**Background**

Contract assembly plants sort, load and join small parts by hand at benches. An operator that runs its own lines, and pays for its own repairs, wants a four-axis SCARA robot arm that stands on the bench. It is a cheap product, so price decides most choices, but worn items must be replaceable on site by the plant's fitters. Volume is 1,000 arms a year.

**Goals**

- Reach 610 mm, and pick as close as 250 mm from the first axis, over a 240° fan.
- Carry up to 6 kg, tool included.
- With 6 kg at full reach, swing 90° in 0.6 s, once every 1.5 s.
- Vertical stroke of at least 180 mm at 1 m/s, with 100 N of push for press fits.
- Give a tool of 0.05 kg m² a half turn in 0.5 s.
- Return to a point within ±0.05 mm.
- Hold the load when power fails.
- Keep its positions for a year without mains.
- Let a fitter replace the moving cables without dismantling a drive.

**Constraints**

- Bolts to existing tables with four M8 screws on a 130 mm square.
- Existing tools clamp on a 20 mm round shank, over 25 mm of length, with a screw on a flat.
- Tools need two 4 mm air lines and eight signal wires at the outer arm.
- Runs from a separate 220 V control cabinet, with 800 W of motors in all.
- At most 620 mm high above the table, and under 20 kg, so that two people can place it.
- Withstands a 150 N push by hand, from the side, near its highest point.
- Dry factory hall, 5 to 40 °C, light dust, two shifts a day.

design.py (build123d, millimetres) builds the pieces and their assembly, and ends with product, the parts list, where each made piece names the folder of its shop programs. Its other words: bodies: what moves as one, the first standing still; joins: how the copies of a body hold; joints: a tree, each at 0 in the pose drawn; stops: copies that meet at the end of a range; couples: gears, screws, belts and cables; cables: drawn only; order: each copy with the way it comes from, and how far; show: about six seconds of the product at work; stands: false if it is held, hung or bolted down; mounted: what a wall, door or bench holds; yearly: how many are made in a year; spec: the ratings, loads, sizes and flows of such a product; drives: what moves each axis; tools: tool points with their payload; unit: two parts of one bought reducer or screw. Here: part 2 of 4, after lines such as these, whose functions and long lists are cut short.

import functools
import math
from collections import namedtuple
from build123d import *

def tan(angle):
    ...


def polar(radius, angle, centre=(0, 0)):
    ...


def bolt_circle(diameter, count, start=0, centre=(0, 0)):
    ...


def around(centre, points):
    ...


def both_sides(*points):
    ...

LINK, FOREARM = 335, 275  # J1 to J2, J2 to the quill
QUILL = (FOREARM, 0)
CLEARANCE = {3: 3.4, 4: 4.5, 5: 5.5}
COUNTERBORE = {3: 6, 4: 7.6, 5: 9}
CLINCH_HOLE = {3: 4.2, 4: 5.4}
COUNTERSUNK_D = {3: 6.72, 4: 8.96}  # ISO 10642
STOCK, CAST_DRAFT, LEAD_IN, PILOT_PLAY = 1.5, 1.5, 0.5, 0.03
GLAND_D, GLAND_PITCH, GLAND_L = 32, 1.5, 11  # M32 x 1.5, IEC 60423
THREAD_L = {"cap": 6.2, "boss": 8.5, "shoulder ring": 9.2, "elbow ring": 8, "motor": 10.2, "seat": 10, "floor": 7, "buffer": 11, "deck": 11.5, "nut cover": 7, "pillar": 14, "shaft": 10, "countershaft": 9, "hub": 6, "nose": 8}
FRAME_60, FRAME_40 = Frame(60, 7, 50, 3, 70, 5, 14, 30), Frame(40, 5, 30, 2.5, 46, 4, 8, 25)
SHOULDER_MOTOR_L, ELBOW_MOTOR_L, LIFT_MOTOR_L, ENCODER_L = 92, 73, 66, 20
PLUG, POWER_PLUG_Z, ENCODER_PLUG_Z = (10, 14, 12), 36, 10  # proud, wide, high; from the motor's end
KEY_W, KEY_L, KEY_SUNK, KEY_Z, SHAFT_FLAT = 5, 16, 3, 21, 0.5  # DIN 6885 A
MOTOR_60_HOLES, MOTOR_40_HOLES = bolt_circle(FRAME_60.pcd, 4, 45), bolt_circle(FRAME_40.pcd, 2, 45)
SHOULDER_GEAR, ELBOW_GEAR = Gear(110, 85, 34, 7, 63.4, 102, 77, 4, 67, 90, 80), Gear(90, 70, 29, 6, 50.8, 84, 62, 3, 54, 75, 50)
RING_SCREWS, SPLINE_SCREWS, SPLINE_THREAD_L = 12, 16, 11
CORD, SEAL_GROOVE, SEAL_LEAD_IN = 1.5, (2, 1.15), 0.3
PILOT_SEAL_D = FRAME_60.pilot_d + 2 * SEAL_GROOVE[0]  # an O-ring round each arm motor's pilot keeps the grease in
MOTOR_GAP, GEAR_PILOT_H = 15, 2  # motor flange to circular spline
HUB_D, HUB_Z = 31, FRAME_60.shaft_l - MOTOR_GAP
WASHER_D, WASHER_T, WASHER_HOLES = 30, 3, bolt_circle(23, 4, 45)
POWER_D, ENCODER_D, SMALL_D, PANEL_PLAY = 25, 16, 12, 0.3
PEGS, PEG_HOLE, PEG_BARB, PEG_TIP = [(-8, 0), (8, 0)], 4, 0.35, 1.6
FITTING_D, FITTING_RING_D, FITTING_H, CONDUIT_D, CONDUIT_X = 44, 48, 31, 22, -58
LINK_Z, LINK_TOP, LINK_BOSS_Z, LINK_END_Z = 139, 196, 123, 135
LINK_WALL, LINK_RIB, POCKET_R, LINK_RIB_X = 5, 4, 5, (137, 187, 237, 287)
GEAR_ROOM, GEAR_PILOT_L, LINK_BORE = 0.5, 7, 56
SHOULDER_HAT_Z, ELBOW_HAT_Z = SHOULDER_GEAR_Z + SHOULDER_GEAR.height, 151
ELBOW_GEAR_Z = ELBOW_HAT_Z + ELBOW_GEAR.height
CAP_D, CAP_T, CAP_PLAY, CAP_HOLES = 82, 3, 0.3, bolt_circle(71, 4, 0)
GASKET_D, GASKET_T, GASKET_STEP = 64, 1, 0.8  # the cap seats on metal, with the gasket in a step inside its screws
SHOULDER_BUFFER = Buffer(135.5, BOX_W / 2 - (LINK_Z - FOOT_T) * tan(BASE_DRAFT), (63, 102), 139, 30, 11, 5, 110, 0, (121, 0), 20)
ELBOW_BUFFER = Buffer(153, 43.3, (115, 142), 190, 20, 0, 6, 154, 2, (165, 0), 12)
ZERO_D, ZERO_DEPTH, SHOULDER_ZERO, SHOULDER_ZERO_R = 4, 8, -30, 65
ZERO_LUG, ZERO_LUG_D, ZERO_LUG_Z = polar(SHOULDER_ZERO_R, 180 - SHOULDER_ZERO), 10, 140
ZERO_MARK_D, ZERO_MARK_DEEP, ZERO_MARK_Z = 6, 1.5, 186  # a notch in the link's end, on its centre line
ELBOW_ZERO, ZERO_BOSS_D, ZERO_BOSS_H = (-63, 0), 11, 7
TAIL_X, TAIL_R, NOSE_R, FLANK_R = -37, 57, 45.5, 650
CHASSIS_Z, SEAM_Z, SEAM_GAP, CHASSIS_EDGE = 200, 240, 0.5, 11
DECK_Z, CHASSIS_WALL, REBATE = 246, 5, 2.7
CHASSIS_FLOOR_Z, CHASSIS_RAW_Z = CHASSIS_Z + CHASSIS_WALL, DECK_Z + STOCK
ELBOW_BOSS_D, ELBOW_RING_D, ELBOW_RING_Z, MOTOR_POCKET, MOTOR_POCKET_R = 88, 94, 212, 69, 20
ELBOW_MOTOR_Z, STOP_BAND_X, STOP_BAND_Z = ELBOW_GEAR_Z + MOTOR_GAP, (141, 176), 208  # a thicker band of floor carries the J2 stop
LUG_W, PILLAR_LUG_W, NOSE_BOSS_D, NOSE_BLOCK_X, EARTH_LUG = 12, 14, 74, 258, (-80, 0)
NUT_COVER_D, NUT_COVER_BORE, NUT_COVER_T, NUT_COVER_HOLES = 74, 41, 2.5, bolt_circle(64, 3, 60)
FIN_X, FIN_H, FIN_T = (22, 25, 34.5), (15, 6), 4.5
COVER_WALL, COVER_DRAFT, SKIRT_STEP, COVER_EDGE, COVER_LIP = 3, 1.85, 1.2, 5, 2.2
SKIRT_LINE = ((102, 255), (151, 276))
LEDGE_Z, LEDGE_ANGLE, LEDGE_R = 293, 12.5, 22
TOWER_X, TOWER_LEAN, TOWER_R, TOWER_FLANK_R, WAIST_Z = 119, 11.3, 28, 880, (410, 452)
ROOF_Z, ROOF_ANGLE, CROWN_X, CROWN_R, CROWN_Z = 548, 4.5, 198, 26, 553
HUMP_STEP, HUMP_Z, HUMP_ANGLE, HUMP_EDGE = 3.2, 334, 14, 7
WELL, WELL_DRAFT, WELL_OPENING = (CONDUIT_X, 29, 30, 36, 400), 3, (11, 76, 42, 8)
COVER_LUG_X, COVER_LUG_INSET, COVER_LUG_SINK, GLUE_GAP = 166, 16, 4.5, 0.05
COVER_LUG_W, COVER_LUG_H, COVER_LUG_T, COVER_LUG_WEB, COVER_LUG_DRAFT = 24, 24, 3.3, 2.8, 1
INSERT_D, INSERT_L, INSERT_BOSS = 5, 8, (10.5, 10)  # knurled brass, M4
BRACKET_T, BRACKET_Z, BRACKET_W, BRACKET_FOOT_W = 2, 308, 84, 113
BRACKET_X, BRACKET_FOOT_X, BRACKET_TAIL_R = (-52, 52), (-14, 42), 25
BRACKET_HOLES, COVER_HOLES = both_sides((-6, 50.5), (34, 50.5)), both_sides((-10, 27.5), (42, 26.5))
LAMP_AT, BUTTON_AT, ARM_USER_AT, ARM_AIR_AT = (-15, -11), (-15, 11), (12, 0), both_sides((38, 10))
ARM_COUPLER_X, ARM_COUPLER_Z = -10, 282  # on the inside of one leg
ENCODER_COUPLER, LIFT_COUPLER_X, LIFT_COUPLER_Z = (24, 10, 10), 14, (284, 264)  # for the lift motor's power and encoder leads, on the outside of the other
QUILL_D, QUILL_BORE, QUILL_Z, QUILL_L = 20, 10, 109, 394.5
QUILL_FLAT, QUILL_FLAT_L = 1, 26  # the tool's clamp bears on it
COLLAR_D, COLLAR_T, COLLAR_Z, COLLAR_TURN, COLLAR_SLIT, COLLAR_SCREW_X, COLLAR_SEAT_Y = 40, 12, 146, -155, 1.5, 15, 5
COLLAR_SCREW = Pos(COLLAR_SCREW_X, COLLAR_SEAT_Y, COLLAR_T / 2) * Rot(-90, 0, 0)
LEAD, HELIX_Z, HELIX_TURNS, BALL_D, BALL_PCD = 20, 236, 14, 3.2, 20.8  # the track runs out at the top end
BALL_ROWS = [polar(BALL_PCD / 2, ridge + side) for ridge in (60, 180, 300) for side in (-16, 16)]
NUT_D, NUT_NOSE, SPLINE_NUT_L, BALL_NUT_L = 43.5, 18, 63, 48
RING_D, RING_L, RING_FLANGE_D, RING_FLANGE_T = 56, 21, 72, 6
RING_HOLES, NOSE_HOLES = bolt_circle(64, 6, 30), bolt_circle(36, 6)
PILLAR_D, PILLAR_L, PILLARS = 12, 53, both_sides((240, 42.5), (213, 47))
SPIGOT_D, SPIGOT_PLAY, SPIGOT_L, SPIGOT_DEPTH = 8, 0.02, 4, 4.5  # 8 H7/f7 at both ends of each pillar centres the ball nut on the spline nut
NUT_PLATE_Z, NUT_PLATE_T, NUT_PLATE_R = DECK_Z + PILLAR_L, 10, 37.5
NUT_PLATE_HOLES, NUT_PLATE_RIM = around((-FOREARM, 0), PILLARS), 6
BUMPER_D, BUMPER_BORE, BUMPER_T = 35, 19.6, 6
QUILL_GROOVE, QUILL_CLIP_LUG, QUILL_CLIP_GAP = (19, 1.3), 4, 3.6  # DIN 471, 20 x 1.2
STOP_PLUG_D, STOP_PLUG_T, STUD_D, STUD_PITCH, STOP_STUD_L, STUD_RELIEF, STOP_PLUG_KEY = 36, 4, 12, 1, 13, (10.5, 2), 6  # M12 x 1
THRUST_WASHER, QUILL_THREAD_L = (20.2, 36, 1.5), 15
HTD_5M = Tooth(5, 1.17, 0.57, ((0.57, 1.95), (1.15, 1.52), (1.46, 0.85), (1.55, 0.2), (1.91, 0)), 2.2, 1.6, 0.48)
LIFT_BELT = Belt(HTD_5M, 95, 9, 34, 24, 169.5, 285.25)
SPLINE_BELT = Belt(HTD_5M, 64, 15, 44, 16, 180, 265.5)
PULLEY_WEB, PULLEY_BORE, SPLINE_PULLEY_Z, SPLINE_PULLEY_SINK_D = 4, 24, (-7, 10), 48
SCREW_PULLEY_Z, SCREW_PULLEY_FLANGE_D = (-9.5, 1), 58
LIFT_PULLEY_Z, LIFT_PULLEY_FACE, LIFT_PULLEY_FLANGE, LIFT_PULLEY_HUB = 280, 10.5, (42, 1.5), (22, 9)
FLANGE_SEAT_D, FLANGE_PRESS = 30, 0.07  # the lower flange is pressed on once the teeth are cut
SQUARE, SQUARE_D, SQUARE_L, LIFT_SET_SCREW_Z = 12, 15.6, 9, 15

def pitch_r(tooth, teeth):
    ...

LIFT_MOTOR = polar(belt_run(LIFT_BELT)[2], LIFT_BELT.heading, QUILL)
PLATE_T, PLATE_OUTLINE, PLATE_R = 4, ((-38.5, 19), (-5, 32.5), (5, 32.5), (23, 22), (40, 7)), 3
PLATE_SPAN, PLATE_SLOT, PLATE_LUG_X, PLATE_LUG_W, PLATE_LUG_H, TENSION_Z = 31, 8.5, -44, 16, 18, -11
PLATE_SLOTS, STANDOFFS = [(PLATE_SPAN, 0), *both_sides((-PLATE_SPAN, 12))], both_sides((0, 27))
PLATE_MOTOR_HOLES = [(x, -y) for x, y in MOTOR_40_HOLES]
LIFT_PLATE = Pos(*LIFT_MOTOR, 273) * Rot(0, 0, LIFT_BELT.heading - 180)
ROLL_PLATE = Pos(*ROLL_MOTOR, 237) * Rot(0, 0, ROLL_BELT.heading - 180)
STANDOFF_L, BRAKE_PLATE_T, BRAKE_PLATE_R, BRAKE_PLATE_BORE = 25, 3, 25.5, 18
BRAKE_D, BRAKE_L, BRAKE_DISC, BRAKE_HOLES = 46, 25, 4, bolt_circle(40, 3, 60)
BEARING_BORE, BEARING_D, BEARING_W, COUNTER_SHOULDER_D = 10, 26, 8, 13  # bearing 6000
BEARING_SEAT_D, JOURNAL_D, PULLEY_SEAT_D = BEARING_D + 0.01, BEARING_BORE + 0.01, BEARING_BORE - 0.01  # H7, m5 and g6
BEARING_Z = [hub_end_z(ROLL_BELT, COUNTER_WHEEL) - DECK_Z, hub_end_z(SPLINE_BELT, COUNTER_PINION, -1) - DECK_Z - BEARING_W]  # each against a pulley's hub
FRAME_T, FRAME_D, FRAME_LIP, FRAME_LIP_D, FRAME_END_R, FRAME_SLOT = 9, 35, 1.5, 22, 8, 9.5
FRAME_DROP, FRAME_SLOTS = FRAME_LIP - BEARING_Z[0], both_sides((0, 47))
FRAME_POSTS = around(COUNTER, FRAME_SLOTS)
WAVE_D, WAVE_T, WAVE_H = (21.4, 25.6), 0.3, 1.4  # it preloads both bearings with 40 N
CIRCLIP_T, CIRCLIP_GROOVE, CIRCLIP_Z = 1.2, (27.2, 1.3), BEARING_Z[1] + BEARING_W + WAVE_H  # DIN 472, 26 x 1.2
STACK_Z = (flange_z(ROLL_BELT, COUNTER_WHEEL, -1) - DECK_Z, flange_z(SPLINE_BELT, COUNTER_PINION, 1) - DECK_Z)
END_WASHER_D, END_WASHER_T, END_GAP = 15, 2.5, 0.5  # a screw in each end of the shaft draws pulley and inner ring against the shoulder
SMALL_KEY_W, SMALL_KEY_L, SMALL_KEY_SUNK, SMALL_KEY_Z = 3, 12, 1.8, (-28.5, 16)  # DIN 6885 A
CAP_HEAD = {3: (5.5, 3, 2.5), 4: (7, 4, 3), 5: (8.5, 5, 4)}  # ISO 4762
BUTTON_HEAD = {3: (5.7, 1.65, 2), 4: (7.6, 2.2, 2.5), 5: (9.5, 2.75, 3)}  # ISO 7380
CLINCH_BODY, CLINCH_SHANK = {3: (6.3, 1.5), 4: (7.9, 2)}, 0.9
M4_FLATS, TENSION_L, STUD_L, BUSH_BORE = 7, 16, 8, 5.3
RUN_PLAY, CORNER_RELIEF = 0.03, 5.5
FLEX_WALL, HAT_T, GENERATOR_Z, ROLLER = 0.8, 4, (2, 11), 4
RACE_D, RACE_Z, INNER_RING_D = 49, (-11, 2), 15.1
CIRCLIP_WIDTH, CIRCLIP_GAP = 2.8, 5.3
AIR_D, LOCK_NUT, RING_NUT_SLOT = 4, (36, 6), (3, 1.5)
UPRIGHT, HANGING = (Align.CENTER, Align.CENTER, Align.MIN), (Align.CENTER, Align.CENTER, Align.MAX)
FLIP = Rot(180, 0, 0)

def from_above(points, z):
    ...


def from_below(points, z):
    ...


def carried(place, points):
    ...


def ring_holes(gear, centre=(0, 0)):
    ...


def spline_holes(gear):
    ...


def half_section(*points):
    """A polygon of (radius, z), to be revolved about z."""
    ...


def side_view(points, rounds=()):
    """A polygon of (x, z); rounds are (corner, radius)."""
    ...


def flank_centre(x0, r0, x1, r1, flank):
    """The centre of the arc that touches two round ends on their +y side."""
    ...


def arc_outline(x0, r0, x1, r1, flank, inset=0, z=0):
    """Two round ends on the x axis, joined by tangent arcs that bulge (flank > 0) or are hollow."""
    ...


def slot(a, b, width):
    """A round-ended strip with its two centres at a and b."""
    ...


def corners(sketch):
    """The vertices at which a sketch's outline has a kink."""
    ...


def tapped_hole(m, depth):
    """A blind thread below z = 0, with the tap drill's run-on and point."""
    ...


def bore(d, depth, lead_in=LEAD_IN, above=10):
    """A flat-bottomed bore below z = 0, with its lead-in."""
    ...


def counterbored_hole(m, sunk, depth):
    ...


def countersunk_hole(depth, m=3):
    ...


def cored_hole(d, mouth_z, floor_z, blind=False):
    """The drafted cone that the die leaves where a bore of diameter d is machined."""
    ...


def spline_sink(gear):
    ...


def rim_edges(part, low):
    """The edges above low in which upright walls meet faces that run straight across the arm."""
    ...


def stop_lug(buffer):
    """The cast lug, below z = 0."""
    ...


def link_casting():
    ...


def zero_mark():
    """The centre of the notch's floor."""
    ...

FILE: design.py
def make_inner_link():
    joints = ((SHOULDER_GEAR, "shoulder ring", Pos(0, 0, LINK_BOSS_Z) * FLIP, SHOULDER_HAT_Z - LINK_BOSS_Z, Pos(0, 0, LINK_TOP)),
              (ELBOW_GEAR, "elbow ring", Pos(LINK, 0, LINK_TOP), LINK_TOP - ELBOW_HAT_Z, Pos(LINK, 0, LINK_END_Z) * FLIP))
    with BuildPart() as link:
        add(link_casting())
        for gear, thread, mouth, depth, back in joints:
            with Locations(mouth):
                Cylinder(gear.od / 2 + GEAR_ROOM, depth - GEAR_PILOT_L, align=HANGING, mode=Mode.SUBTRACT)
                with Locations((0, 0, GEAR_PILOT_L - depth)):
                    add(bore(gear.od, GEAR_PILOT_L, GEAR_ROOM, 1), mode=Mode.SUBTRACT)
                with Locations(from_above(ring_holes(gear), -depth)):
                    add(tapped_hole(gear.screw, THREAD_L[thread]), mode=Mode.SUBTRACT)
            with Locations(back):
                Cylinder(CAP_D / 2 + CAP_PLAY, CAP_T, align=HANGING, mode=Mode.SUBTRACT)
                Cylinder(GASKET_D / 2 + CAP_PLAY, CAP_T + GASKET_STEP, align=HANGING, mode=Mode.SUBTRACT)
                Cylinder(LINK_BORE / 2, 20, align=HANGING, mode=Mode.SUBTRACT)
                with Locations(from_above(CAP_HOLES, -CAP_T)):
                    add(tapped_hole(3, THREAD_L["cap"]), mode=Mode.SUBTRACT)
        with Locations(from_below([SHOULDER_BUFFER.screw], LINK_Z)):
            add(tapped_hole(5, THREAD_L["buffer"]), mode=Mode.SUBTRACT)
        with Locations((*ZERO_LUG, ZERO_LUG_Z), (LINK + ELBOW_ZERO[0], ELBOW_ZERO[1], LINK_TOP)):
            Cylinder(ZERO_D / 2, ZERO_LUG_Z - LINK_BOSS_Z, align=HANGING, mode=Mode.SUBTRACT)
        with Locations(zero_mark()):
            Cylinder(ZERO_MARK_D / 2, LINK_TOP - ZERO_MARK_Z, align=UPRIGHT, mode=Mode.SUBTRACT)
    return link.part


def make_joint_cap():
    with BuildPart() as cap:
        Cylinder(CAP_D / 2, CAP_T, align=UPRIGHT)
        with Locations(from_above(CAP_HOLES, CAP_T)):
            add(countersunk_hole(CAP_T), mode=Mode.SUBTRACT)
    return cap.part


def make_cap_gasket():
    with BuildPart() as gasket:
        Cylinder(GASKET_D / 2, GASKET_T, align=UPRIGHT)
        Hole(LINK_BORE / 2)
    return gasket.part


# ======== Forearm chassis


def arm_plan(z, inset=0, flank=FLANK_R):
    return arc_outline(TAIL_X, TAIL_R, FOREARM, NOSE_R, flank, inset, z)


def cover_lug_places():
    """On the deck, with y square to the flank and pointing outward."""
    centre, r = flank_centre(TAIL_X, TAIL_R, FOREARM, NOSE_R, FLANK_R), FLANK_R - COVER_LUG_INSET
    turn = math.degrees(math.acos((COVER_LUG_X - centre.X) / r))
    x, y = polar(r, turn, (centre.X, centre.Y))
    return [Pos(x, side * y, DECK_Z) * Rot(0, 0, side * turn - 90) for side in (1, -1)]


def cover_lug_holes():
    return [carried(place, [(0, 0)])[0] for place in cover_lug_places()]


@functools.cache
def chassis_skin():
    with BuildPart() as skin:
        loft([arm_plan(z, abs(z - SEAM_Z) * tan(CAST_DRAFT)) for z in (CHASSIS_Z, SEAM_Z, CHASSIS_RAW_Z)], ruled=True)
        fillet(skin.faces().sort_by(Axis.Z)[0].edges(), CHASSIS_EDGE)
        with BuildSketch(Plane.XY.offset(CHASSIS_Z)):
            Circle(ELBOW_BOSS_D / 2)
        extrude(amount=ELBOW_GEAR_Z - GEAR_PILOT_H - STOCK - CHASSIS_Z, taper=CAST_DRAFT)
        with Locations((0, 0, CHASSIS_Z)):
            add(stop_lug(ELBOW_BUFFER))
    return skin.part


def motor_pocket(z, inset=0):
    with BuildSketch(Plane.XY.offset(z)) as pocket:
        RectangleRounded(MOTOR_POCKET - 2 * inset, MOTOR_POCKET - 2 * inset, MOTOR_POCKET_R - inset)
    return pocket.sketch


def motor_post(plate, x, length):
    """A cast post under a motor plate, with a flared foot."""
    top = plate.position.Z + STOCK
    height, r = top - CHASSIS_FLOOR_Z, LUG_W / 2
    with BuildPart() as post:
        for z, grow in ((0, 0), (3 - height, (height - 3) * tan(CAST_DRAFT)), (-height - 0.5, height * tan(CAST_DRAFT) + 2)):
            with BuildSketch(Plane(plate * Pos(x, 0, STOCK + z))):
                SlotCenterToCenter(length, 2 * (r + grow), rotation=90) if length else Circle(r + grow)
        loft(ruled=True)
    return post.part


@functools.cache
def chassis_fittings():
    """What stands on the chassis' floor: motor posts, the ring round J2, the boss over the zero hole."""
    with BuildPart() as fittings:
        for plate in (LIFT_PLATE, ROLL_PLATE):
            add([motor_post(plate, PLATE_SPAN, 0), motor_post(plate, -PLATE_SPAN, 2 * PLATE_SLOTS[1][1])])
        with BuildSketch(Plane.XY.offset(CHASSIS_FLOOR_Z - 1)):
            Circle(ELBOW_RING_D / 2)
        extrude(amount=ELBOW_RING_Z - CHASSIS_FLOOR_Z + 1, taper=10)
        with Locations((*ELBOW_ZERO, CHASSIS_FLOOR_Z - 1)):
            Cone(ZERO_BOSS_D / 2 + 1, ZERO_BOSS_D / 2, ZERO_BOSS_H + 1, align=UPRIGHT)
    return fittings.part


@functools.cache
def chassis_room():
    """The room that the upper half of the die makes, between the lugs and the nose's boss."""
    with BuildPart() as room:
        with BuildSketch(Plane.XY.offset(CHASSIS_RAW_Z)) as plan:
            add(arm_plan(0, CHASSIS_WALL))
            for x, y in (*BRACKET_HOLES, *cover_lug_holes(), *FRAME_POSTS, *PILLARS):
                add(slot((x, y), (x, math.copysign(100, y)), PILLAR_LUG_W if x > COVER_LUG_X + 1 else LUG_W), mode=Mode.SUBTRACT)
            with Locations(both_sides(((FRAME_POSTS[0][0] + PILLARS[2][0]) / 2, PILLARS[2][1] - PILLAR_LUG_W / 2 + 25))):
                Rectangle(PILLARS[2][0] - FRAME_POSTS[0][0], 50, mode=Mode.SUBTRACT)  # these two lugs are one
            add(slot(EARTH_LUG, (TAIL_X - TAIL_R, 0), LUG_W), mode=Mode.SUBTRACT)
            with Locations(QUILL):
                Circle(NOSE_BOSS_D / 2, mode=Mode.SUBTRACT)
            with Locations((NOSE_BLOCK_X, 0)):
                Rectangle(100, 200, align=(Align.MIN, Align.CENTER), mode=Mode.SUBTRACT)
            fillet(corners(plan.sketch_local), POCKET_R - 1)
        extrude(amount=CHASSIS_FLOOR_Z - CHASSIS_RAW_Z, taper=CAST_DRAFT)
        fillet(room.faces().sort_by(Axis.Z)[0].edges(), 2.5)
        add(chassis_fittings(), mode=Mode.SUBTRACT)
        (x0, x1), rise = STOP_BAND_X, STOP_BAND_Z - CHASSIS_Z
        extrude(side_view([(x0 - rise, CHASSIS_Z), (x1 + rise, CHASSIS_Z), (x1, STOP_BAND_Z), (x0, STOP_BAND_Z)], [(2, 3), (3, 3)]), 100, both=True, mode=Mode.SUBTRACT)
        floor_z = ELBOW_MOTOR_Z + STOCK
        loft([motor_pocket(floor_z, -0.3), motor_pocket(ELBOW_RING_Z + 1, -1)], ruled=True)
        add(cored_hole(FRAME_60.pilot_d, floor_z, ELBOW_GEAR_Z - GEAR_PILOT_H - STOCK))
        with Locations(QUILL):
            add(cored_hole(RING_D, CHASSIS_RAW_Z, CHASSIS_Z))
    return room.part


@functools.cache
def chassis_casting():
    with BuildPart() as casting:
        add([chassis_skin(), chassis_fittings()])
        add(chassis_room(), mode=Mode.SUBTRACT)
    return casting.part


def deck_threads():
    """(size, places) of the threads in the deck."""
    return [(4, [*BRACKET_HOLES, EARTH_LUG, *around(QUILL, RING_HOLES)]), (5, FRAME_POSTS)]


def make_forearm_chassis():
    gear, boss_z = ELBOW_GEAR, ELBOW_GEAR_Z - GEAR_PILOT_H
    with BuildPart() as chassis:
        add(chassis_casting())
        with BuildSketch(Plane.XY.offset(DECK_Z)):  # the deck is faced round the lift motor's posts
            Rectangle(800, 200)
            with Locations(LIFT_MOTOR):
                Rectangle(90, 56, mode=Mode.SUBTRACT)
        extrude(amount=5, mode=Mode.SUBTRACT)
        with BuildSketch(Plane.XY.offset(SEAM_Z - SEAM_GAP)):
            Rectangle(800, 200)
            add(arm_plan(0, REBATE), mode=Mode.SUBTRACT)
        extrude(amount=10, mode=Mode.SUBTRACT)
        for m, places in deck_threads():
            with Locations(from_above(places, DECK_Z)):
                add(tapped_hole(m, THREAD_L["deck"]), mode=Mode.SUBTRACT)
        with Locations(from_above(PILLARS, DECK_Z)):
            add(bore(SPIGOT_D, SPIGOT_DEPTH), mode=Mode.SUBTRACT)
            with Locations((0, 0, -SPIGOT_DEPTH)):
                add(tapped_hole(5, THREAD_L["pillar"]), mode=Mode.SUBTRACT)
        for plate in (LIFT_PLATE, ROLL_PLATE):
            with Locations([plate * Pos(x, y) for x, y in PLATE_SLOTS]):
                Cylinder(LUG_W / 2 + 0.5, 3, align=UPRIGHT, mode=Mode.SUBTRACT)
                add(tapped_hole(4, THREAD_L["deck"]), mode=Mode.SUBTRACT)
            with Locations(plate * Pos(-PLATE_SPAN, 0)):
                Box(LUG_W + 1, 2 * PLATE_SLOTS[1][1], 3, align=UPRIGHT, mode=Mode.SUBTRACT)
        with Locations((*QUILL, DECK_Z)):
            add(bore(RING_D, DECK_Z - CHASSIS_Z + 1), mode=Mode.SUBTRACT)
        extrude(motor_pocket(ELBOW_MOTOR_Z), 3, mode=Mode.SUBTRACT)
        with Locations((0, 0, ELBOW_MOTOR_Z)):
            Cylinder(PILOT_SEAL_D / 2, SEAL_GROOVE[1], align=HANGING, mode=Mode.SUBTRACT)
            with Locations((0, 0, -SEAL_GROOVE[1])):
                add(bore(FRAME_60.pilot_d, 20, SEAL_LEAD_IN), mode=Mode.SUBTRACT)
            with Locations(spline_holes(gear)):
                add(counterbored_hole(gear.screw, spline_sink(gear), 20), mode=Mode.SUBTRACT)
            with Locations(MOTOR_60_HOLES):
                add(tapped_hole(5, THREAD_L["motor"]), mode=Mode.SUBTRACT)
        with Locations(Pos(0, 0, boss_z) * FLIP):
            Cylinder(ELBOW_BOSS_D / 2, 5, align=UPRIGHT, mode=Mode.SUBTRACT)
            add(bore(gear.spline_d, GEAR_PILOT_H), mode=Mode.SUBTRACT)
        with Locations(from_below(around(QUILL, NUT_COVER_HOLES), CHASSIS_Z)):
            add(tapped_hole(3, THREAD_L["nut cover"]), mode=Mode.SUBTRACT)
        with Locations(from_below(cover_lug_holes(), CHASSIS_Z)):
            add(counterbored_hole(4, COVER_LUG_SINK, DECK_Z - CHASSIS_Z), mode=Mode.SUBTRACT)
        with Locations((*ELBOW_BUFFER.screw, CHASSIS_Z)):
            Cylinder(2.5, STOP_BAND_Z - CHASSIS_Z, align=UPRIGHT, mode=Mode.SUBTRACT)
        with Locations((*ELBOW_ZERO, CHASSIS_Z)):
            Cylinder(ZERO_D / 2, ZERO_DEPTH, align=UPRIGHT, mode=Mode.SUBTRACT)
    return chassis.part


def make_nut_cover():
    """Closes the nose round the spline nut's face, and lets the bumper through to it; z = 0 lies on the chassis."""
    hole, spigot, (x0, x1, x2), (deep, shallow) = NUT_COVER_BORE / 2, RING_D / 2 - 0.2, FIN_X, FIN_H
    with BuildPart() as cover:
        revolve(half_section((hole, 0), (spigot - 2, 0), (spigot - 1.7, 2), (spigot - 0.4, 2), (spigot - 0.1, 1.6), (spigot, 0), (NUT_COVER_D / 2, 0), (NUT_COVER_D / 2, 1 - NUT_COVER_T), (NUT_COVER_D / 2 - 1, -NUT_COVER_T), (hole, -NUT_COVER_T)), Axis.Z)
        with BuildPart():
            with BuildSketch(Plane.XY.offset(-NUT_COVER_T)):
                with Locations(((x0 + x2) / 2, 0)):
                    RectangleRounded(x2 - x0, FIN_T, 1.5)
            extrude(amount=NUT_COVER_T - deep, taper=CAST_DRAFT)
            extrude(side_view([(x1, -deep), (x2, -shallow), (x2, -deep)]), FIN_T, both=True, mode=Mode.SUBTRACT)
        fillet(cover.faces().filter_by(Plane.XY).filter_by_position(Axis.Z, -NUT_COVER_T - 0.1, -NUT_COVER_T + 0.1).face().inner_wires().sort_by(Axis.X)[-1].edges(), 1)
        with Locations(from_below(NUT_COVER_HOLES, -NUT_COVER_T)):
            add(countersunk_hole(NUT_COVER_T), mode=Mode.SUBTRACT)
    return cover.part


# ======== Cover


def cover_plan(z, inset=0):
    t = min(max((z - WAIST_Z[0]) / (WAIST_Z[1] - WAIST_Z[0]), 0), 1)
    return arm_plan(z, inset + SKIRT_STEP + (z - SEAM_Z) * tan(COVER_DRAFT), FLANK_R + (TOWER_FLANK_R - FLANK_R) * t * t * (3 - 2 * t))


def cover_body(wall):
    """The cover's outer shape, or with a wall the room in it: flanks and tower, hump, crown, and the well for the conduit."""
    low, well_z = SEAM_Z - bool(wall), BRACKET_Z + COVER_WALL - wall
    ledge = lambda x: LEDGE_Z - wall + x * tan(LEDGE_ANGLE)
    deck = lambda x: HUMP_Z - wall + x * tan(HUMP_ANGLE)
    roof = lambda x: ROOF_Z - wall + (x - FOREARM) * tan(ROOF_ANGLE)
    foot_x = TOWER_X + wall
    top_x = foot_x + (roof(CROWN_X - CROWN_R) - ledge(foot_x)) * tan(TOWER_LEAN)
    with BuildPart() as body:
        loft([cover_plan(z, wall) for z in range(SEAM_Z - 10, CROWN_Z + 20, 10)])
        profile = [(-120, low), (-120, ledge(-120)), (foot_x, ledge(foot_x)), (top_x, roof(top_x)), (340, roof(340)), (340, low)]
        extrude(side_view(profile, [(2, LEDGE_R + wall), (3, TOWER_R - wall)]), 100, both=True, mode=Mode.INTERSECT)
        fillet(rim_edges(body, DECK_Z), COVER_EDGE - wall)
        with BuildPart() as hump:
            loft([cover_plan(z, wall + HUMP_STEP) for z in (DECK_Z, WAIST_Z[0])], ruled=True)
            extrude(side_view([(-120, SEAM_Z), (-120, deck(-120)), (150, deck(150)), (150, SEAM_Z)]), 100, both=True, mode=Mode.INTERSECT)
            fillet(hump.faces().sort_by(Axis.Z)[-1].edges().sort_by(Axis.X)[:-1], HUMP_EDGE - wall)
        with BuildPart() as crown:
            with BuildSketch(Plane.XY.offset(CROWN_Z - wall)):
                add(slot((CROWN_X, 0), QUILL, 2 * (CROWN_R - wall)))
            extrude(amount=-20, taper=-WELL_DRAFT)
            fillet(crown.faces().sort_by(Axis.Z)[-1].edges(), COVER_EDGE - 1 - wall)
        with BuildPart(mode=Mode.SUBTRACT) as well:
            loft([arc_outline(*WELL, -wall - h * tan(WELL_DRAFT), well_z + h) for h in (0, 60)], ruled=True)
            fillet(well.faces().sort_by(Axis.Z)[0].edges(), 1 + wall)
    return body.part


@functools.cache
def cover_skin():
    (x0, z0), (x1, z1) = SKIRT_LINE
    with BuildPart() as skin:
        add(cover_body(0))
        with BuildPart():
            loft([cover_plan(z, -SKIRT_STEP) for z in (SEAM_Z, z1 + 5)], ruled=True)
            extrude(side_view([(-120, CHASSIS_Z), (-120, z0), (x0, z0), (x1, z1), (340, z1), (340, CHASSIS_Z)]), 100, both=True, mode=Mode.INTERSECT)
    return skin.part


@functools.cache
def cover_room():
    with BuildPart() as room:
        add(cover_body(COVER_WALL))
        loft([cover_plan(z, COVER_LIP - SKIRT_STEP) for z in (SEAM_Z - 2, DECK_Z)], ruled=True)  # the lip goes over the chassis' rebate
    return room.part


def cover_openings():
    x, length, width, r = WELL_OPENING
    with BuildPart() as openings:
        with BuildSketch(Plane.XY.offset(BRACKET_Z)):
            with Locations((CONDUIT_X, 0)):
                Circle(FITTING_RING_D / 2 + 0.5)
            with Locations((x, 0)):
                RectangleRounded(length, width, r)
            with Locations(COVER_HOLES):
                Circle(CLEARANCE[4] / 2)
        extrude(amount=COVER_WALL + 1)
    return openings.part


def make_cover():
    with BuildPart() as cover:
        add(cover_skin())
        add(cover_room(), mode=Mode.SUBTRACT)
        add(cover_openings(), mode=Mode.SUBTRACT)
    return cover.part


def make_cover_lug():
    """Its back lies against the cover's wall, on +y; the insert's face bears on the deck, z = 0."""
    wall = COVER_WALL + SKIRT_STEP + (DECK_Z - SEAM_Z) * tan(COVER_DRAFT) + GLUE_GAP
    back, height, (boss_d, boss_h) = COVER_LUG_INSET - wall, COVER_LUG_H, INSERT_BOSS
    with BuildPart() as lug:
        with BuildSketch():
            with Locations((0, back)):
                RectangleRounded(COVER_LUG_W, 2 * COVER_LUG_T, 1)
        extrude(amount=height, taper=COVER_LUG_DRAFT)
        with BuildSketch():
            Circle(boss_d / 2)
        extrude(amount=boss_h, taper=COVER_LUG_DRAFT)
        with BuildPart():
            with BuildSketch():
                Rectangle(COVER_LUG_WEB, back, align=(Align.CENTER, Align.MIN))
            extrude(amount=height, taper=COVER_LUG_DRAFT)
            with BuildSketch(Plane.YZ):
                Polygon((0, 0), (back, 0), (back, height - 1), (boss_d / 2 - 1, boss_h), (0, boss_h), align=None)
            extrude(amount=COVER_LUG_WEB, both=True, mode=Mode.INTERSECT)
        with Locations((0, COVER_LUG_INSET - FLANK_R)):
            Cone(FLANK_R - wall, FLANK_R - wall - height * tan(COVER_DRAFT), height, align=UPRIGHT, mode=Mode.INTERSECT)
        Cylinder(INSERT_D / 2, INSERT_L, align=UPRIGHT, mode=Mode.SUBTRACT)
        Hole(CLEARANCE[4] / 2)
    return lug.part


def bracket_top():
    """The bracket's flat top, between the bends."""
    half, (x0, x1) = BRACKET_W / 2 - 2 * BRACKET_T, BRACKET_X
    with BuildSketch(Plane.XY.offset(BRACKET_Z - BRACKET_T)) as top:
        with Locations((x0, 0)):
            Rectangle(x1 - x0, 2 * half, align=(Align.MIN, Align.CENTER))
        add(slot((CONDUIT_X, 0), (0, 0), 2 * BRACKET_TAIL_R))
        for places, d in (([(CONDUIT_X, 0)], GLAND_D + PANEL_PLAY), ([LAMP_AT, BUTTON_AT, ARM_USER_AT, *ARM_AIR_AT], SMALL_D + PANEL_PLAY), (COVER_HOLES, CLINCH_HOLE[4])):
            with Locations(places):
                Circle(d / 2, mode=Mode.SUBTRACT)
    return top.sketch


def bracket_leg():
    """A leg's rear and front edges as (x, z), from the foot up."""
    knee, hip = DECK_Z + 7 * BRACKET_T, BRACKET_Z - 7 * BRACKET_T
    return [[(foot, knee), (top, hip)] for foot, top in zip(BRACKET_FOOT_X, BRACKET_X)]


def arm_coupler():
    """The signal coupler's seat, with z pointing away from the leg."""
    return Pos(ARM_COUPLER_X, BRACKET_T - BRACKET_W / 2, ARM_COUPLER_Z) * Rot(-90, 0, 0)


def lift_couplers():
    """The seats of the lift motor's two couplers, which stand open to the side once the cover is off."""
    return [Pos(LIFT_COUPLER_X, BRACKET_W / 2, z) * Rot(-90, 0, 0) for z in LIFT_COUPLER_Z]


def make_cable_bracket():
    t, y, (rear, front) = BRACKET_T, BRACKET_W / 2, bracket_leg()
    with BuildPart() as bracket:
        with BuildSketch(Plane.YZ) as section:
            path = [(y - 4 * t, BRACKET_Z), (y, BRACKET_Z), (y, DECK_Z + t), (BRACKET_FOOT_W / 2, DECK_Z + t), (BRACKET_FOOT_W / 2, DECK_Z), (y - t, DECK_Z), (y - t, BRACKET_Z - t), (y - 4 * t, BRACKET_Z - t)]
            Polygon(*path, align=None)
            for corner, radius in ((1, 2 * t), (2, t), (5, 2 * t), (6, t)):
                fillet(section.vertices().sort_by_distance((*path[corner], 0))[0], radius)
        extrude(amount=100, both=True)
        mirror(about=Plane.XZ)
        extrude(side_view([(rear[0][0], DECK_Z), *rear, (rear[1][0], BRACKET_Z), (front[1][0], BRACKET_Z), *front[::-1], (front[0][0], DECK_Z)]), 100, both=True, mode=Mode.INTERSECT)
        extrude(bracket_top(), t)
        with Locations(from_above(BRACKET_HOLES, DECK_Z)):
            Cylinder(CLEARANCE[4] / 2, t, align=UPRIGHT, mode=Mode.SUBTRACT)
        with Locations([seat * Pos(peg) for seat in (arm_coupler(), *lift_couplers()) for peg in PEGS]):
            Cylinder(PEG_HOLE / 2, t, align=HANGING, mode=Mode.SUBTRACT)
    return bracket.part


# ======== Quill drives


def pillar_outline():
    """(radius, z) from the lower spigot's end up to the middle; the shoulder is z = 0."""
    r, spigot, c = PILLAR_D / 2, (SPIGOT_D - SPIGOT_PLAY) / 2, SEAL_LEAD_IN
    return [(spigot - c, -SPIGOT_L), (spigot, c - SPIGOT_L), (spigot, 0), (r - c, 0), (r, c)]


def make_pillar():
    hole, low = CLEARANCE[5] / 2, pillar_outline()
    with BuildPart() as pillar:
        revolve(half_section((hole, -SPIGOT_L), *low, *[(r, PILLAR_L - z) for r, z in low[::-1]], (hole, PILLAR_L + SPIGOT_L)), Axis.Z)
    return pillar.part


def nut_plate_outline():
    (front_x, front_y), (rear_x, rear_y), rim = NUT_PLATE_HOLES[0], NUT_PLATE_HOLES[2], NUT_PLATE_RIM
    side = [(0, NUT_PLATE_R), (front_x, front_y + rim), (rear_x - rim, rear_y + rim + 1), (rear_x - rim, rear_y - 2 * rim), (front_x - 2 * rim, front_y - 3 * rim)]
    with BuildSketch() as plan:
        Polygon(*side, *[(x, -y) for x, y in side[::-1]], align=None)
        fillet(plan.vertices().filter_by(lambda v: v.X < -1), rim)
        Circle(NUT_PLATE_R)
    return plan.sketch


def make_nut_plate():
    """Carries the ball nut by its flange, above the spline nut."""
    with BuildPart() as plate:
        extrude(nut_plate_outline(), NUT_PLATE_T, dir=(0, 0, 1))
        with Locations(FLIP):
            add(bore(RING_D, NUT_PLATE_T), mode=Mode.SUBTRACT)
        with Locations(RING_HOLES):
            Hole(2)
        with Locations(from_below(NUT_PLATE_HOLES, 0)):
            add(bore(SPIGOT_D, SPIGOT_DEPTH), mode=Mode.SUBTRACT)
            Hole(CLEARANCE[5] / 2)
    return plate.part


def tip_r(tooth, teeth):
    return pitch_r(tooth, teeth) - tooth.land


def groove_centres(tooth, teeth):
    """The centres of the groove on +x and of the round on the tooth's tip beside it; the round touches both the groove and the rim."""
    tip = tip_r(tooth, teeth)
    groove, corner, apart = tip - tooth.depth + tooth.groove_r, tip - tooth.tip_round, tooth.groove_r + tooth.tip_round
    return Vector(groove, 0), Vector(polar(corner, math.degrees(math.acos((groove**2 + corner**2 - apart**2) / (2 * groove * corner)))))


def toothed_outline(tooth, teeth, z):
    """A pulley's section: round grooves, the first on +x, between teeth with rounded tips."""
    (groove, corner), tip = groove_centres(tooth, teeth), tip_r(tooth, teeth)
    flank, land = groove + (corner - groove).normalized() * tooth.groove_r, corner.normalized() * tip
    with BuildLine() as one_pitch:
        RadiusArc((land.X, -land.Y), (flank.X, -flank.Y), -tooth.tip_round)
        ThreePointArc((flank.X, -flank.Y), (tip - tooth.depth, 0), flank)
        RadiusArc(flank, land, -tooth.tip_round)
        RadiusArc(land, Vector(land.X, -land.Y).rotate(Axis.Z, 360 / teeth), -tip)
    with BuildSketch(Plane.XY.offset(z)) as outline:
        make_face([edge.rotate(Axis.Z, 360 * k / teeth) for k in range(teeth) for edge in one_pitch.edges()])
    return outline.sketch


def nut_pulley(teeth, low, high, flange_d=0):
    """A cup over a rotary nut's nose, whose face is z = 0."""
    with BuildPart() as pulley:
        extrude(toothed_outline(HTD_5M, teeth, low), high - low, dir=(0, 0, 1))
        if flange_d:
            with Locations((0, 0, high)):
                Cylinder(flange_d / 2, PULLEY_WEB - high, align=UPRIGHT)
        with Locations(Pos(0, 0, low) * FLIP):
            add(bore(NUT_D, -low), mode=Mode.SUBTRACT)
        Hole(PULLEY_BORE / 2)
        with Locations(NOSE_HOLES):
            Hole(CLEARANCE[5] / 2)
    return pulley.part


def make_spline_pulley():
    with BuildPart() as pulley:
        add(nut_pulley(SPLINE_BELT.large, *SPLINE_PULLEY_Z))
        with Locations((0, 0, PULLEY_WEB)):
            Cylinder(SPLINE_PULLEY_SINK_D / 2, SPLINE_PULLEY_Z[1], align=UPRIGHT, mode=Mode.SUBTRACT)
    return pulley.part


def make_screw_pulley():
    return nut_pulley(LIFT_BELT.large, *SCREW_PULLEY_Z, SCREW_PULLEY_FLANGE_D)


def set_screw_places(radius, z):
    """Two radial places, on +x and +y, with z pointing outward."""
    return [Rot(0, 0, turn) * Pos(radius, 0, z) * Rot(0, 90, 0) for turn in (0, 90)]

def make_lift_pulley():
    """On the lift motor's shaft; its square end drives the brake disc."""
    (flange_d, flange_t), (hub_d, hub_l), hole, c = LIFT_PULLEY_FLANGE, LIFT_PULLEY_HUB, FRAME_40.shaft_d / 2, LEAD_IN
    face, seat = LIFT_PULLEY_FACE, FLANGE_SEAT_D / 2
    hub, square = face + flange_t, face + flange_t + hub_l
    top = square + SQUARE_L
    with BuildPart() as pulley:
        revolve(half_section((hole + c, -flange_t), (seat - SEAL_LEAD_IN, -flange_t), (seat, SEAL_LEAD_IN - flange_t), (seat, face), (flange_d / 2, face), (flange_d / 2, hub), (hub_d / 2, hub), (hub_d / 2, square), (SQUARE_D / 2, square), (SQUARE_D / 2, top - 1), (SQUARE_D / 2 - 1, top), (hole, top), (hole, c - flange_t)), Axis.Z)
        with BuildSketch():
            add(toothed_outline(HTD_5M, LIFT_BELT.small, 0))
            Circle(hole, mode=Mode.SUBTRACT)
        extrude(amount=face, dir=(0, 0, 1))
        with BuildSketch(Plane.XY.offset(square)):
            Circle(hub_d / 2)
            Rectangle(SQUARE - 0.1, SQUARE - 0.1, mode=Mode.SUBTRACT)
        extrude(amount=SQUARE_L, mode=Mode.SUBTRACT)
        with Locations(set_screw_places(0, LIFT_SET_SCREW_Z)):
            Cylinder(2, hub_d / 2, align=UPRIGHT, mode=Mode.SUBTRACT)
    return pulley.part


def make_pulley_flange():
    """The lift pulley's lower flange: the belt cannot sink onto the motor plate."""
    d, t = LIFT_PULLEY_FLANGE
    with BuildPart() as flange:
        Cylinder(d / 2, t, align=UPRIGHT)
        Hole((FLANGE_SEAT_D - FLANGE_PRESS) / 2)
    return flange.part


def motor_plate_face():
    """The motor plate's flat face, up to the bend of its lug."""
    with BuildSketch() as face:
        Polygon(*[(x, -y) for x, y in PLATE_OUTLINE], *PLATE_OUTLINE[::-1], align=None)
        fillet(face.vertices(), PLATE_R)
        with Locations((PLATE_LUG_X + PLATE_T, 0)):
            Rectangle(4, PLATE_LUG_W, align=(Align.MIN, Align.CENTER))
        Circle(FRAME_40.pilot_d / 2 + 0.1, mode=Mode.SUBTRACT)
        with Locations(PLATE_SLOTS):
            SlotOverall(PLATE_SLOT, CLEARANCE[4], mode=Mode.SUBTRACT)
    return face.sketch


def make_motor_plate():
    """Slides on its posts; a screw in the lug pushes it away from the belt's other pulley."""
    x, t = PLATE_LUG_X, PLATE_T
    with BuildPart() as plate:
        extrude(motor_plate_face(), t, dir=(0, 0, 1))
        extrude(side_view([(x + 2 * t, t), (x - t, t), (x - t, -PLATE_LUG_H), (x, -PLATE_LUG_H), (x, 0), (x + 2 * t, 0)], [(1, 2 * t), (4, t)]), PLATE_LUG_W / 2, both=True)
        with Locations(*PLATE_MOTOR_HOLES, *STANDOFFS):
            Hole(2)
        with Locations(Pos(x, 0, TENSION_Z) * Rot(0, -90, 0)):
            Cylinder(2, t, align=UPRIGHT, mode=Mode.SUBTRACT)
    return plate.part


def brake_plate_face():
    with BuildSketch() as face:
        Circle(BRAKE_PLATE_R)
        add(slot(*STANDOFFS, LUG_W))
        fillet(corners(face.sketch_local), PLATE_R - 1)
        Circle(BRAKE_PLATE_BORE / 2, mode=Mode.SUBTRACT)
        with Locations(STANDOFFS):
            Circle(CLEARANCE[4] / 2, mode=Mode.SUBTRACT)
    return face.sketch


def make_brake_plate():
    """The brake's disc rubs on its upper face."""
    with BuildPart() as plate:
        extrude(brake_plate_face(), BRAKE_PLATE_T, dir=(0, 0, 1))
        with Locations(BRAKE_HOLES):
            Hole(1.5)
    return plate.part


def frame_outline():
    with BuildSketch() as plan:
        add(slot(*FRAME_SLOTS, 2 * FRAME_END_R))
        Circle(FRAME_D / 2)
        fillet(corners(plan.sketch_local), 20)
    return plan.sketch


def make_countershaft_frame():
    """Both bearings slide into one bore, between its lip and a wave washer; the slots set the tension of the spline belt."""
    with BuildPart() as frame:
        extrude(frame_outline(), FRAME_T, dir=(0, 0, 1))
        Cylinder(FRAME_D / 2 - 1, FRAME_DROP, align=HANGING)
        with Locations((0, 0, FRAME_T)):
            add(bore(BEARING_SEAT_D, FRAME_T - BEARING_Z[0]), mode=Mode.SUBTRACT)
        Hole(FRAME_LIP_D / 2)
        with Locations((0, 0, CIRCLIP_Z)):
            Cylinder(CIRCLIP_GROOVE[0] / 2, CIRCLIP_GROOVE[1], align=UPRIGHT, mode=Mode.SUBTRACT)
        with BuildSketch():
            with Locations(FRAME_SLOTS):
                SlotOverall(FRAME_SLOT, CLEARANCE[5])
        extrude(amount=FRAME_T, mode=Mode.SUBTRACT)
    return frame.part


def key_seats():
    """On the countershaft, with z pointing out of each keyway's floor."""
    return [Pos(BEARING_BORE / 2 - SMALL_KEY_SUNK, 0, z) * Rot(0, 90, 0) for z in SMALL_KEY_Z]


def make_countershaft():
    """z = 0 is the level of the deck; a bearing is pressed on from each end, up to the shoulder."""
    r, journal, shoulder, c = PULLEY_SEAT_D / 2, JOURNAL_D / 2, COUNTER_SHOULDER_D / 2, LEAD_IN
    low, high, (z0, z2) = STACK_Z[0] + END_GAP, STACK_Z[1] - END_GAP, BEARING_Z
    z1, z3 = z0 + BEARING_W, z2 + BEARING_W
    with BuildPart() as shaft:
        revolve(half_section((0, low), (r - c, low), (r, low + c), (r, z0), (journal, z0), (journal, z1), (shoulder, z1),
                             (shoulder, z2), (journal, z2), (journal, z3), (r, z3), (r, high - c), (r - c, high), (0, high)), Axis.Z)
        with BuildSketch(*[Plane(seat) for seat in key_seats()]):
            SlotOverall(SMALL_KEY_L, SMALL_KEY_W - 0.02)
        extrude(amount=SMALL_KEY_W, mode=Mode.SUBTRACT)
        with Locations(Pos(0, 0, low) * FLIP, Pos(0, 0, high)):
            add(tapped_hole(4, THREAD_L["countershaft"]), mode=Mode.SUBTRACT)
    return shaft.part


def make_end_washer():
    with BuildPart() as washer:
        Cylinder(END_WASHER_D / 2, END_WASHER_T, align=UPRIGHT)
        with Locations((0, 0, END_WASHER_T)):
            add(countersunk_hole(END_WASHER_T, 4), mode=Mode.SUBTRACT)
    return washer.part


def collar_notch():
    """The seat of the clamp screw's head, open to the rim."""
    return slot((0, 0), (COLLAR_D / 4, 0), COUNTERBORE[4])


def make_stop_collar():
    """Slit on +x; an M4 screw across the slit draws it tight on the quill."""
    with BuildPart() as collar:
        Cylinder(COLLAR_D / 2, COLLAR_T, align=UPRIGHT)
        Hole(QUILL_D / 2)
        chamfer(collar.edges().filter_by(GeomType.CIRCLE), LEAD_IN)
        Box(COLLAR_D, COLLAR_SLIT, COLLAR_T, align=(Align.MIN, Align.CENTER, Align.MIN), mode=Mode.SUBTRACT)
        extrude(COLLAR_SCREW * collar_notch(), COLLAR_D, mode=Mode.SUBTRACT)
        with Locations(COLLAR_SCREW):
            Cylinder(CLEARANCE[4] / 2, COLLAR_SEAT_Y, align=HANGING, mode=Mode.SUBTRACT)
            Cylinder(2, COLLAR_D, align=HANGING, mode=Mode.SUBTRACT)
    return collar.part


def make_lift_bumper():
    with BuildPart() as bumper:
        Cylinder(BUMPER_D / 2, BUMPER_T, align=UPRIGHT)
        Hole(BUMPER_BORE / 2)
    return bumper.part


def make_stop_plug():
    """Its flange lies on the quill's top end, z = 0; the hexagon takes the key, and leaves the quill open."""
    r, stud, (relief_d, relief_w), c = STOP_PLUG_D / 2, STUD_D / 2, STUD_RELIEF, LEAD_IN
    with BuildPart() as plug:
        revolve(half_section((0, -STOP_STUD_L), (stud - STUD_PITCH, -STOP_STUD_L), (stud, STUD_PITCH - STOP_STUD_L), (stud, -relief_w), (relief_d / 2, -relief_w), (relief_d / 2, 0),
                             (r, 0), (r, STOP_PLUG_T - c), (r - c, STOP_PLUG_T), (0, STOP_PLUG_T)), Axis.Z)
        extrude(hexagon(STOP_PLUG_KEY + 0.1).rotate(Axis.Z, 30), STOP_STUD_L, both=True, mode=Mode.SUBTRACT)
    return plug.part


# ======== Bought: fasteners and seals


def hexagon(flats, z=0):
    with BuildSketch(Plane.XY.offset(z)) as outline:
        RegularPolygon(flats / 2, 6, major_radius=False, rotation=30)
    return outline.sketch


def shank(m, length):
    """A screw's outline from its tip up to the head."""
    tip = 0.12 * m
    return [(0, -length), (m / 2 - tip, -length), (m / 2, tip - length)]


@functools.cache
def make_cap_screw(m, length):
    d, h, key = CAP_HEAD[m]
    with BuildPart() as screw:
        revolve(half_section(*shank(m, length), (m / 2, 0), (d / 2, 0), (d / 2, 0.9 * h), (d / 2 - h / 10, h), (0, h)), Axis.Z)
        extrude(hexagon(key, h), -0.55 * h, mode=Mode.SUBTRACT)
    return screw.part


@functools.cache
def make_button_screw(m, length):
    d, h, key = BUTTON_HEAD[m]
    with BuildPart() as screw:
        with BuildSketch(Plane.XZ):
            with BuildLine():
                Polyline((0.62 * key, h), (0, h), *shank(m, length), (m / 2, 0), (d / 2, 0), (d / 2, 0.15 * h))
                RadiusArc((d / 2, 0.15 * h), (0.62 * key, h), -0.6 * d)
            make_face()
        revolve(axis=Axis.Z)
        extrude(hexagon(key, h), -0.6 * h, mode=Mode.SUBTRACT)
    return screw.part


@functools.cache
def make_countersunk_screw(m, length):
    r, key = COUNTERSUNK_D[m] / 2, BUTTON_HEAD[m][2]
    with BuildPart() as screw:
        revolve(half_section(*shank(m, length), (m / 2, m / 2 - r), (r, 0), (0, 0)), Axis.Z)
        extrude(hexagon(key), -0.6 * key, mode=Mode.SUBTRACT)
    return screw.part


@functools.cache
def make_set_screw(length):
    with BuildPart() as screw:
        revolve(half_section(*shank(4, length), (2, 0), (0, 0)), Axis.Z)
        extrude(hexagon(2), -1.5, mode=Mode.SUBTRACT)
    return screw.part


def make_tension_screw():
    with BuildPart() as screw:
        revolve(half_section(*shank(4, TENSION_L), (2, 0), (0, 0)), Axis.Z)
        extrude(hexagon(M4_FLATS), 2.8)
    return screw.part


@functools.cache
def make_nut(m, flats, height):
    with BuildPart() as nut:
        extrude(hexagon(flats), height)
        Hole(m / 2)
    return nut.part


def make_ring_nut(part):
    """Round, so that it clears the base's window at any angle; a tube key takes its two slots."""
    with BuildPart() as nut:
        Cylinder(part.across / 2, part.nut, align=UPRIGHT)
        Hole(part.d / 2)
        with Locations((0, 0, part.nut)):
            Box(part.across, *RING_NUT_SLOT, align=HANGING, mode=Mode.SUBTRACT)
    return nut.part


@functools.cache
def make_ring(bore_d, d, height):
    """A washer, bush, standoff or bearing ring."""
    with BuildPart() as ring:
        Cylinder(d / 2, height, align=UPRIGHT)
        Hole(bore_d / 2)
    return ring.part


@functools.cache
def make_clinch_nut(m):
    d, height = CLINCH_BODY[m]
    with BuildPart() as nut:
        Cylinder(d / 2, height, align=UPRIGHT)
        Cylinder(CLINCH_HOLE[m] / 2, CLINCH_SHANK, align=HANGING)
        Hole(m / 2)
    return nut.part


def make_insert():
    with BuildPart() as insert:
        Cylinder(INSERT_D / 2, INSERT_L, align=HANGING)
        Hole(2)
    return insert.part


def make_brake_standoff():
    with BuildPart() as standoff:
        extrude(hexagon(M4_FLATS), STANDOFF_L)
        Cylinder(2, STUD_L, align=HANGING)
        with Locations((0, 0, STANDOFF_L)):
            Cylinder(2, STUD_L, align=HANGING, mode=Mode.SUBTRACT)
    return standoff.part


def make_o_ring(bore_d):
    with BuildPart() as ring:
        Torus((bore_d + CORD) / 2, CORD / 2)
    return ring.part


def make_key(width, length):
    with BuildPart() as key:
        with BuildSketch():
            SlotOverall(length, width)
        extrude(amount=width)
    return key.part


def make_circlip():
    r = CIRCLIP_GROOVE[0] / 2
    with BuildPart() as clip:
        with BuildSketch():
            Circle(r)
            Circle(r - CIRCLIP_WIDTH, mode=Mode.SUBTRACT)
            with Locations(bolt_circle(2 * r - 4.8, 16, 270)[1::14]):
                Circle(2.3)
                Circle(1, mode=Mode.SUBTRACT)
            Rectangle(CIRCLIP_GAP, 2 * r, align=(Align.CENTER, Align.MAX), mode=Mode.SUBTRACT)
        extrude(amount=CIRCLIP_T)
    return clip.part


def make_quill_circlip():
    r, lug = QUILL_GROOVE[0] / 2, QUILL_CLIP_LUG
    with BuildPart() as clip:
        with BuildSketch():
            with Locations((0, 0.5)):
                Circle(r + 2.1)
            with Locations([(side * (QUILL_CLIP_GAP + lug) / 2, 0.5 - r - lug / 4) for side in (1, -1)]):
                RectangleRounded(lug, 1.5 * lug, 0.5)
            Circle(r, mode=Mode.SUBTRACT)
            Rectangle(QUILL_CLIP_GAP, 2 * r, align=(Align.CENTER, Align.MAX), mode=Mode.SUBTRACT)
            with Locations([(side * (QUILL_CLIP_GAP + lug) / 2, 0.5 - r - lug / 2) for side in (1, -1)]):
                Circle(1, mode=Mode.SUBTRACT)
        extrude(amount=CIRCLIP_T)
    return clip.part


def make_wave_washer():
    """Three waves, at their working height."""
    rise = (WAVE_H - WAVE_T) / 2
    rims = [Edge.make_spline([(*polar(d / 2, turn), rise + polar(rise, 3 * turn)[0]) for turn in range(0, 360, 10)], periodic=True) for d in WAVE_D]
    with BuildPart() as washer:
        extrude(Face.make_surface_from_curves(*rims), WAVE_T, dir=(0, 0, 1))
    return washer.part


# ======== Bought: motors, reducers and brake


def motor_section(frame, z):
    """The square case, with its corners relieved for the flange screws."""
    reach = frame.pcd / 2 * math.sqrt(0.5) - CORNER_RELIEF * frame.screw / 5
    with BuildSketch(Plane.XY.offset(z)) as section:
        Rectangle(frame.size, frame.size)
        with PolarLocations(0, 4):
            with Locations((reach, reach)):
                RectangleRounded(frame.size, frame.size, frame.screw, align=Align.MIN, mode=Mode.SUBTRACT)
    return section.sketch


def rotor_section(frame, length, play):
    """The magnet drum and its journals, from the pilot's face to the encoder."""
    shaft, drum, end = frame.shaft_d / 2 + play, frame.size / 4 + 10 * play, ENCODER_L - length
    front, back = play - frame.flange_t - 4, end + 6 - play
    return [(shaft, front), (drum, front), (drum, back), (shaft, back), (shaft, end + 1 - play), (0, end + 1 - play)]


def make_motor_case(frame, length, brake_l=0, plug=PLUG):
    """The flange's face is z = 0; the plugs or outlets for power and brake look to -x."""
    with BuildPart() as case:
        with BuildSketch():
            RectangleRounded(frame.size, frame.size, frame.screw + 2)
            with Locations(MOTOR_60_HOLES if frame == FRAME_60 else MOTOR_40_HOLES):
                Circle(CLEARANCE[frame.screw] / 2, mode=Mode.SUBTRACT)
        extrude(amount=-frame.flange_t)
        Cylinder((frame.pilot_d - PILOT_PLAY) / 2, frame.pilot_h, align=UPRIGHT)
        extrude(motor_section(frame, -frame.flange_t), length - ENCODER_L - frame.flange_t, dir=(0, 0, -1))
        with Locations([(-frame.size / 2, 0, POWER_PLUG_Z + z - length) for z in {0, brake_l}]):
            Box(*plug, align=(Align.MAX, Align.CENTER, Align.CENTER))
        revolve(half_section((0, frame.pilot_h), (frame.shaft_d / 2 + RUN_PLAY, frame.pilot_h), *rotor_section(frame, length, RUN_PLAY)), Axis.Z, mode=Mode.SUBTRACT)
    return case.part


def make_motor_encoder(frame, length, plug=PLUG):
    with BuildPart() as cap:
        extrude(motor_section(frame, -length), ENCODER_L, dir=(0, 0, 1))
        with Locations((-frame.size / 2, 0, ENCODER_PLUG_Z - length)):
            Box(*plug, align=(Align.MAX, Align.CENTER, Align.CENTER))
    return cap.part


def make_motor_rotor(frame, length):
    """The large shaft has a keyway on +x and a tapped end, the small one a flat."""
    r, top = frame.shaft_d / 2, frame.shaft_l
    with BuildPart() as rotor:
        revolve(half_section((0, top), (r - LEAD_IN, top), (r, top - LEAD_IN), *rotor_section(frame, length, 0)), Axis.Z)
        if frame == FRAME_60:
            with BuildSketch(Plane.YZ.offset(r - KEY_SUNK)):
                with Locations((0, KEY_Z)):
                    SlotOverall(KEY_L, KEY_W - 0.02, rotation=90)
            extrude(amount=KEY_W, mode=Mode.SUBTRACT)
            with Locations((0, 0, top)):
                Cylinder(2, THREAD_L["shaft"], align=HANGING, mode=Mode.SUBTRACT)
        else:
            with Locations((r - SHAFT_FLAT, 0, top)):
                Box(2, 2 * r, top - 7, align=(Align.MIN, Align.CENTER, Align.MAX), mode=Mode.SUBTRACT)
    return rotor.part


def roller_race(gear, play):
    """The crossed roller bearing's vee, from below to above."""
    r, z = gear.spline_d / 2 + play, (gear.ring_z + gear.height - HAT_T) / 2
    return [(r, z - ROLLER), (r + ROLLER, z), (r, z + ROLLER)]


def seal_groove(bore_d, z):
    (width, depth), r = SEAL_GROOVE, (bore_d + CORD) / 2
    return half_section((r - width / 2, z - depth), (r + width / 2, z - depth), (r + width / 2, z + depth), (r - width / 2, z + depth))


def make_circular_spline(gear):
    """With the bearing's inner ring; its face is z = 0."""
    inside, r, top = gear.cup_d / 2 + RUN_PLAY, (gear.spline_d - PILOT_PLAY) / 2, gear.height - HAT_T - 1
    with BuildPart() as spline:
        revolve(half_section((inside, 0), (r - LEAD_IN, 0), (r, LEAD_IN), *roller_race(gear, -PILOT_PLAY / 2), (r, top), (inside + 1, top), (inside + 1, GENERATOR_Z[1] + 1), (inside, GENERATOR_Z[1] + 1)), Axis.Z)
        revolve(seal_groove(gear.spline_seal, 0), Axis.Z, mode=Mode.SUBTRACT)
        with Locations(spline_holes(gear)):
            Cylinder(gear.screw / 2, SPLINE_THREAD_L, align=UPRIGHT, mode=Mode.SUBTRACT)
    return spline.part


def make_flexspline(gear):
    """The thin hat, with the bearing's outer ring under its brim."""
    cup, rim, race, top = gear.cup_d / 2, (gear.od - PILOT_PLAY) / 2, gear.spline_d / 2 + RUN_PLAY, gear.height
    brim, boss = top - HAT_T, gear.hat_seal / 2 - 3
    with BuildPart() as hat:
        revolve(half_section((cup - FLEX_WALL, 1), (cup, 1), (cup, brim), (race, brim), *roller_race(gear, RUN_PLAY)[::-1], (race, gear.ring_z), (rim, gear.ring_z), (rim, top - LEAD_IN), (rim - LEAD_IN, top),
                             (boss, top), (boss, brim + FLEX_WALL), (cup - FLEX_WALL, brim + FLEX_WALL)), Axis.Z)
        revolve(seal_groove(gear.hat_seal, top), Axis.Z, mode=Mode.SUBTRACT)
        with Locations(ring_holes(gear)):
            Hole(CLEARANCE[gear.screw] / 2)
    return hat.part


def make_wave_generator(gear):
    cam, hub, hole, (low, high) = gear.cup_d / 2 - FLEX_WALL - RUN_PLAY, HUB_D / 2, FRAME_60.shaft_d / 2 + 0.01, GENERATOR_Z
    with BuildPart() as generator:
        revolve(half_section((hole + LEAD_IN, -3), (hub, -3), (hub, low), (cam, low), (cam, high), (hub, high), (hub, HUB_Z), (hole, HUB_Z), (hole, LEAD_IN - 3)), Axis.Z)
        Box(hole + KEY_W - KEY_SUNK + 0.3, KEY_W + 0.02, 4 * HUB_Z, align=(Align.MIN, Align.CENTER, Align.CENTER), mode=Mode.SUBTRACT)
        with Locations(from_above(WASHER_HOLES, HUB_Z)):
            Cylinder(1.5, THREAD_L["hub"], align=HANGING, mode=Mode.SUBTRACT)
    return generator.part


def make_brake_body():
    """Coil and armature, on three sleeves round the disc."""
    with BuildPart() as body:
        with Locations((0, 0, BRAKE_DISC)):
            Cylinder(BRAKE_D / 2, BRAKE_L - BRAKE_DISC, align=UPRIGHT)
        Hole(BRAKE_PLATE_BORE / 2)
        with Locations(BRAKE_HOLES):
            Cylinder(2.5, BRAKE_DISC, align=UPRIGHT)
            Hole(1.6)
    return body.part


def make_brake_disc():
    with BuildPart() as disc:
        with BuildSketch(Plane.XY.offset(RUN_PLAY)):
            Circle(BRAKE_D / 2 - 6)
            Rectangle(SQUARE, SQUARE, mode=Mode.SUBTRACT)
        extrude(amount=BRAKE_DISC - 2 * RUN_PLAY)
    return disc.part


# ======== Bought: quill, nuts, belts and pulleys


def make_quill():
    """Hollow shaft with six spline grooves, and a right-hand ball track on its upper part; its maker cuts flat, circlip groove and thread."""
    r, hole, (groove_d, groove_w), seat, thread = QUILL_D / 2, QUILL_BORE / 2, QUILL_GROOVE, COLLAR_Z - QUILL_Z - CIRCLIP_T, QUILL_L - QUILL_THREAD_L
    with BuildPart() as quill:
        revolve(half_section((hole, 0), (r - 1, 0), (r, 1), (r, seat), (groove_d / 2, seat), (groove_d / 2, seat + groove_w), (r, seat + groove_w),
                             (r, QUILL_L - LEAD_IN), (r - LEAD_IN, QUILL_L), (STUD_D / 2, QUILL_L), (STUD_D / 2, thread), (hole, thread)), Axis.Z)
        with Locations((r - QUILL_FLAT, 0)):
            Box(2, 2 * r, QUILL_FLAT_L, align=(Align.MIN, Align.CENTER, Align.MIN), mode=Mode.SUBTRACT)
        with Locations(BALL_ROWS):
            Cylinder(BALL_D / 2, QUILL_L, align=UPRIGHT, mode=Mode.SUBTRACT)
        turn = Edge.make_helix(LEAD, LEAD, BALL_PCD / 2)
        with BuildPart(mode=Mode.PRIVATE) as track:
            with BuildSketch(Plane.XZ):
                with Locations((BALL_PCD / 2, 0)):
                    Circle(BALL_D / 2 - 0.1)
            sweep(path=turn, is_frenet=True)
        for k in range(HELIX_TURNS):
            with Locations((0, 0, HELIX_Z - QUILL_Z + k * LEAD)):
                add(track.part, mode=Mode.SUBTRACT)
    return quill.part


def rotary_nut(length):
    """The flange's seat is z = 0; the pulley goes on the nose above it."""
    r, hole, race, (low, high) = (NUT_D - PILOT_PLAY) / 2, QUILL_D / 2 + RUN_PLAY, RACE_D / 2, RACE_Z
    with BuildPart() as nut:
        revolve(half_section((hole, NUT_NOSE - length), (r, NUT_NOSE - length), (r, low), (race, low), (race, high), (r, high), (r, NUT_NOSE - LEAD_IN), (r - LEAD_IN, NUT_NOSE), (hole, NUT_NOSE)), Axis.Z)
        with Locations(from_above(NOSE_HOLES, NUT_NOSE)):
            Cylinder(2.5, THREAD_L["nose"], align=HANGING, mode=Mode.SUBTRACT)
    return nut.part


def make_ball_nut():
    return rotary_nut(BALL_NUT_L)
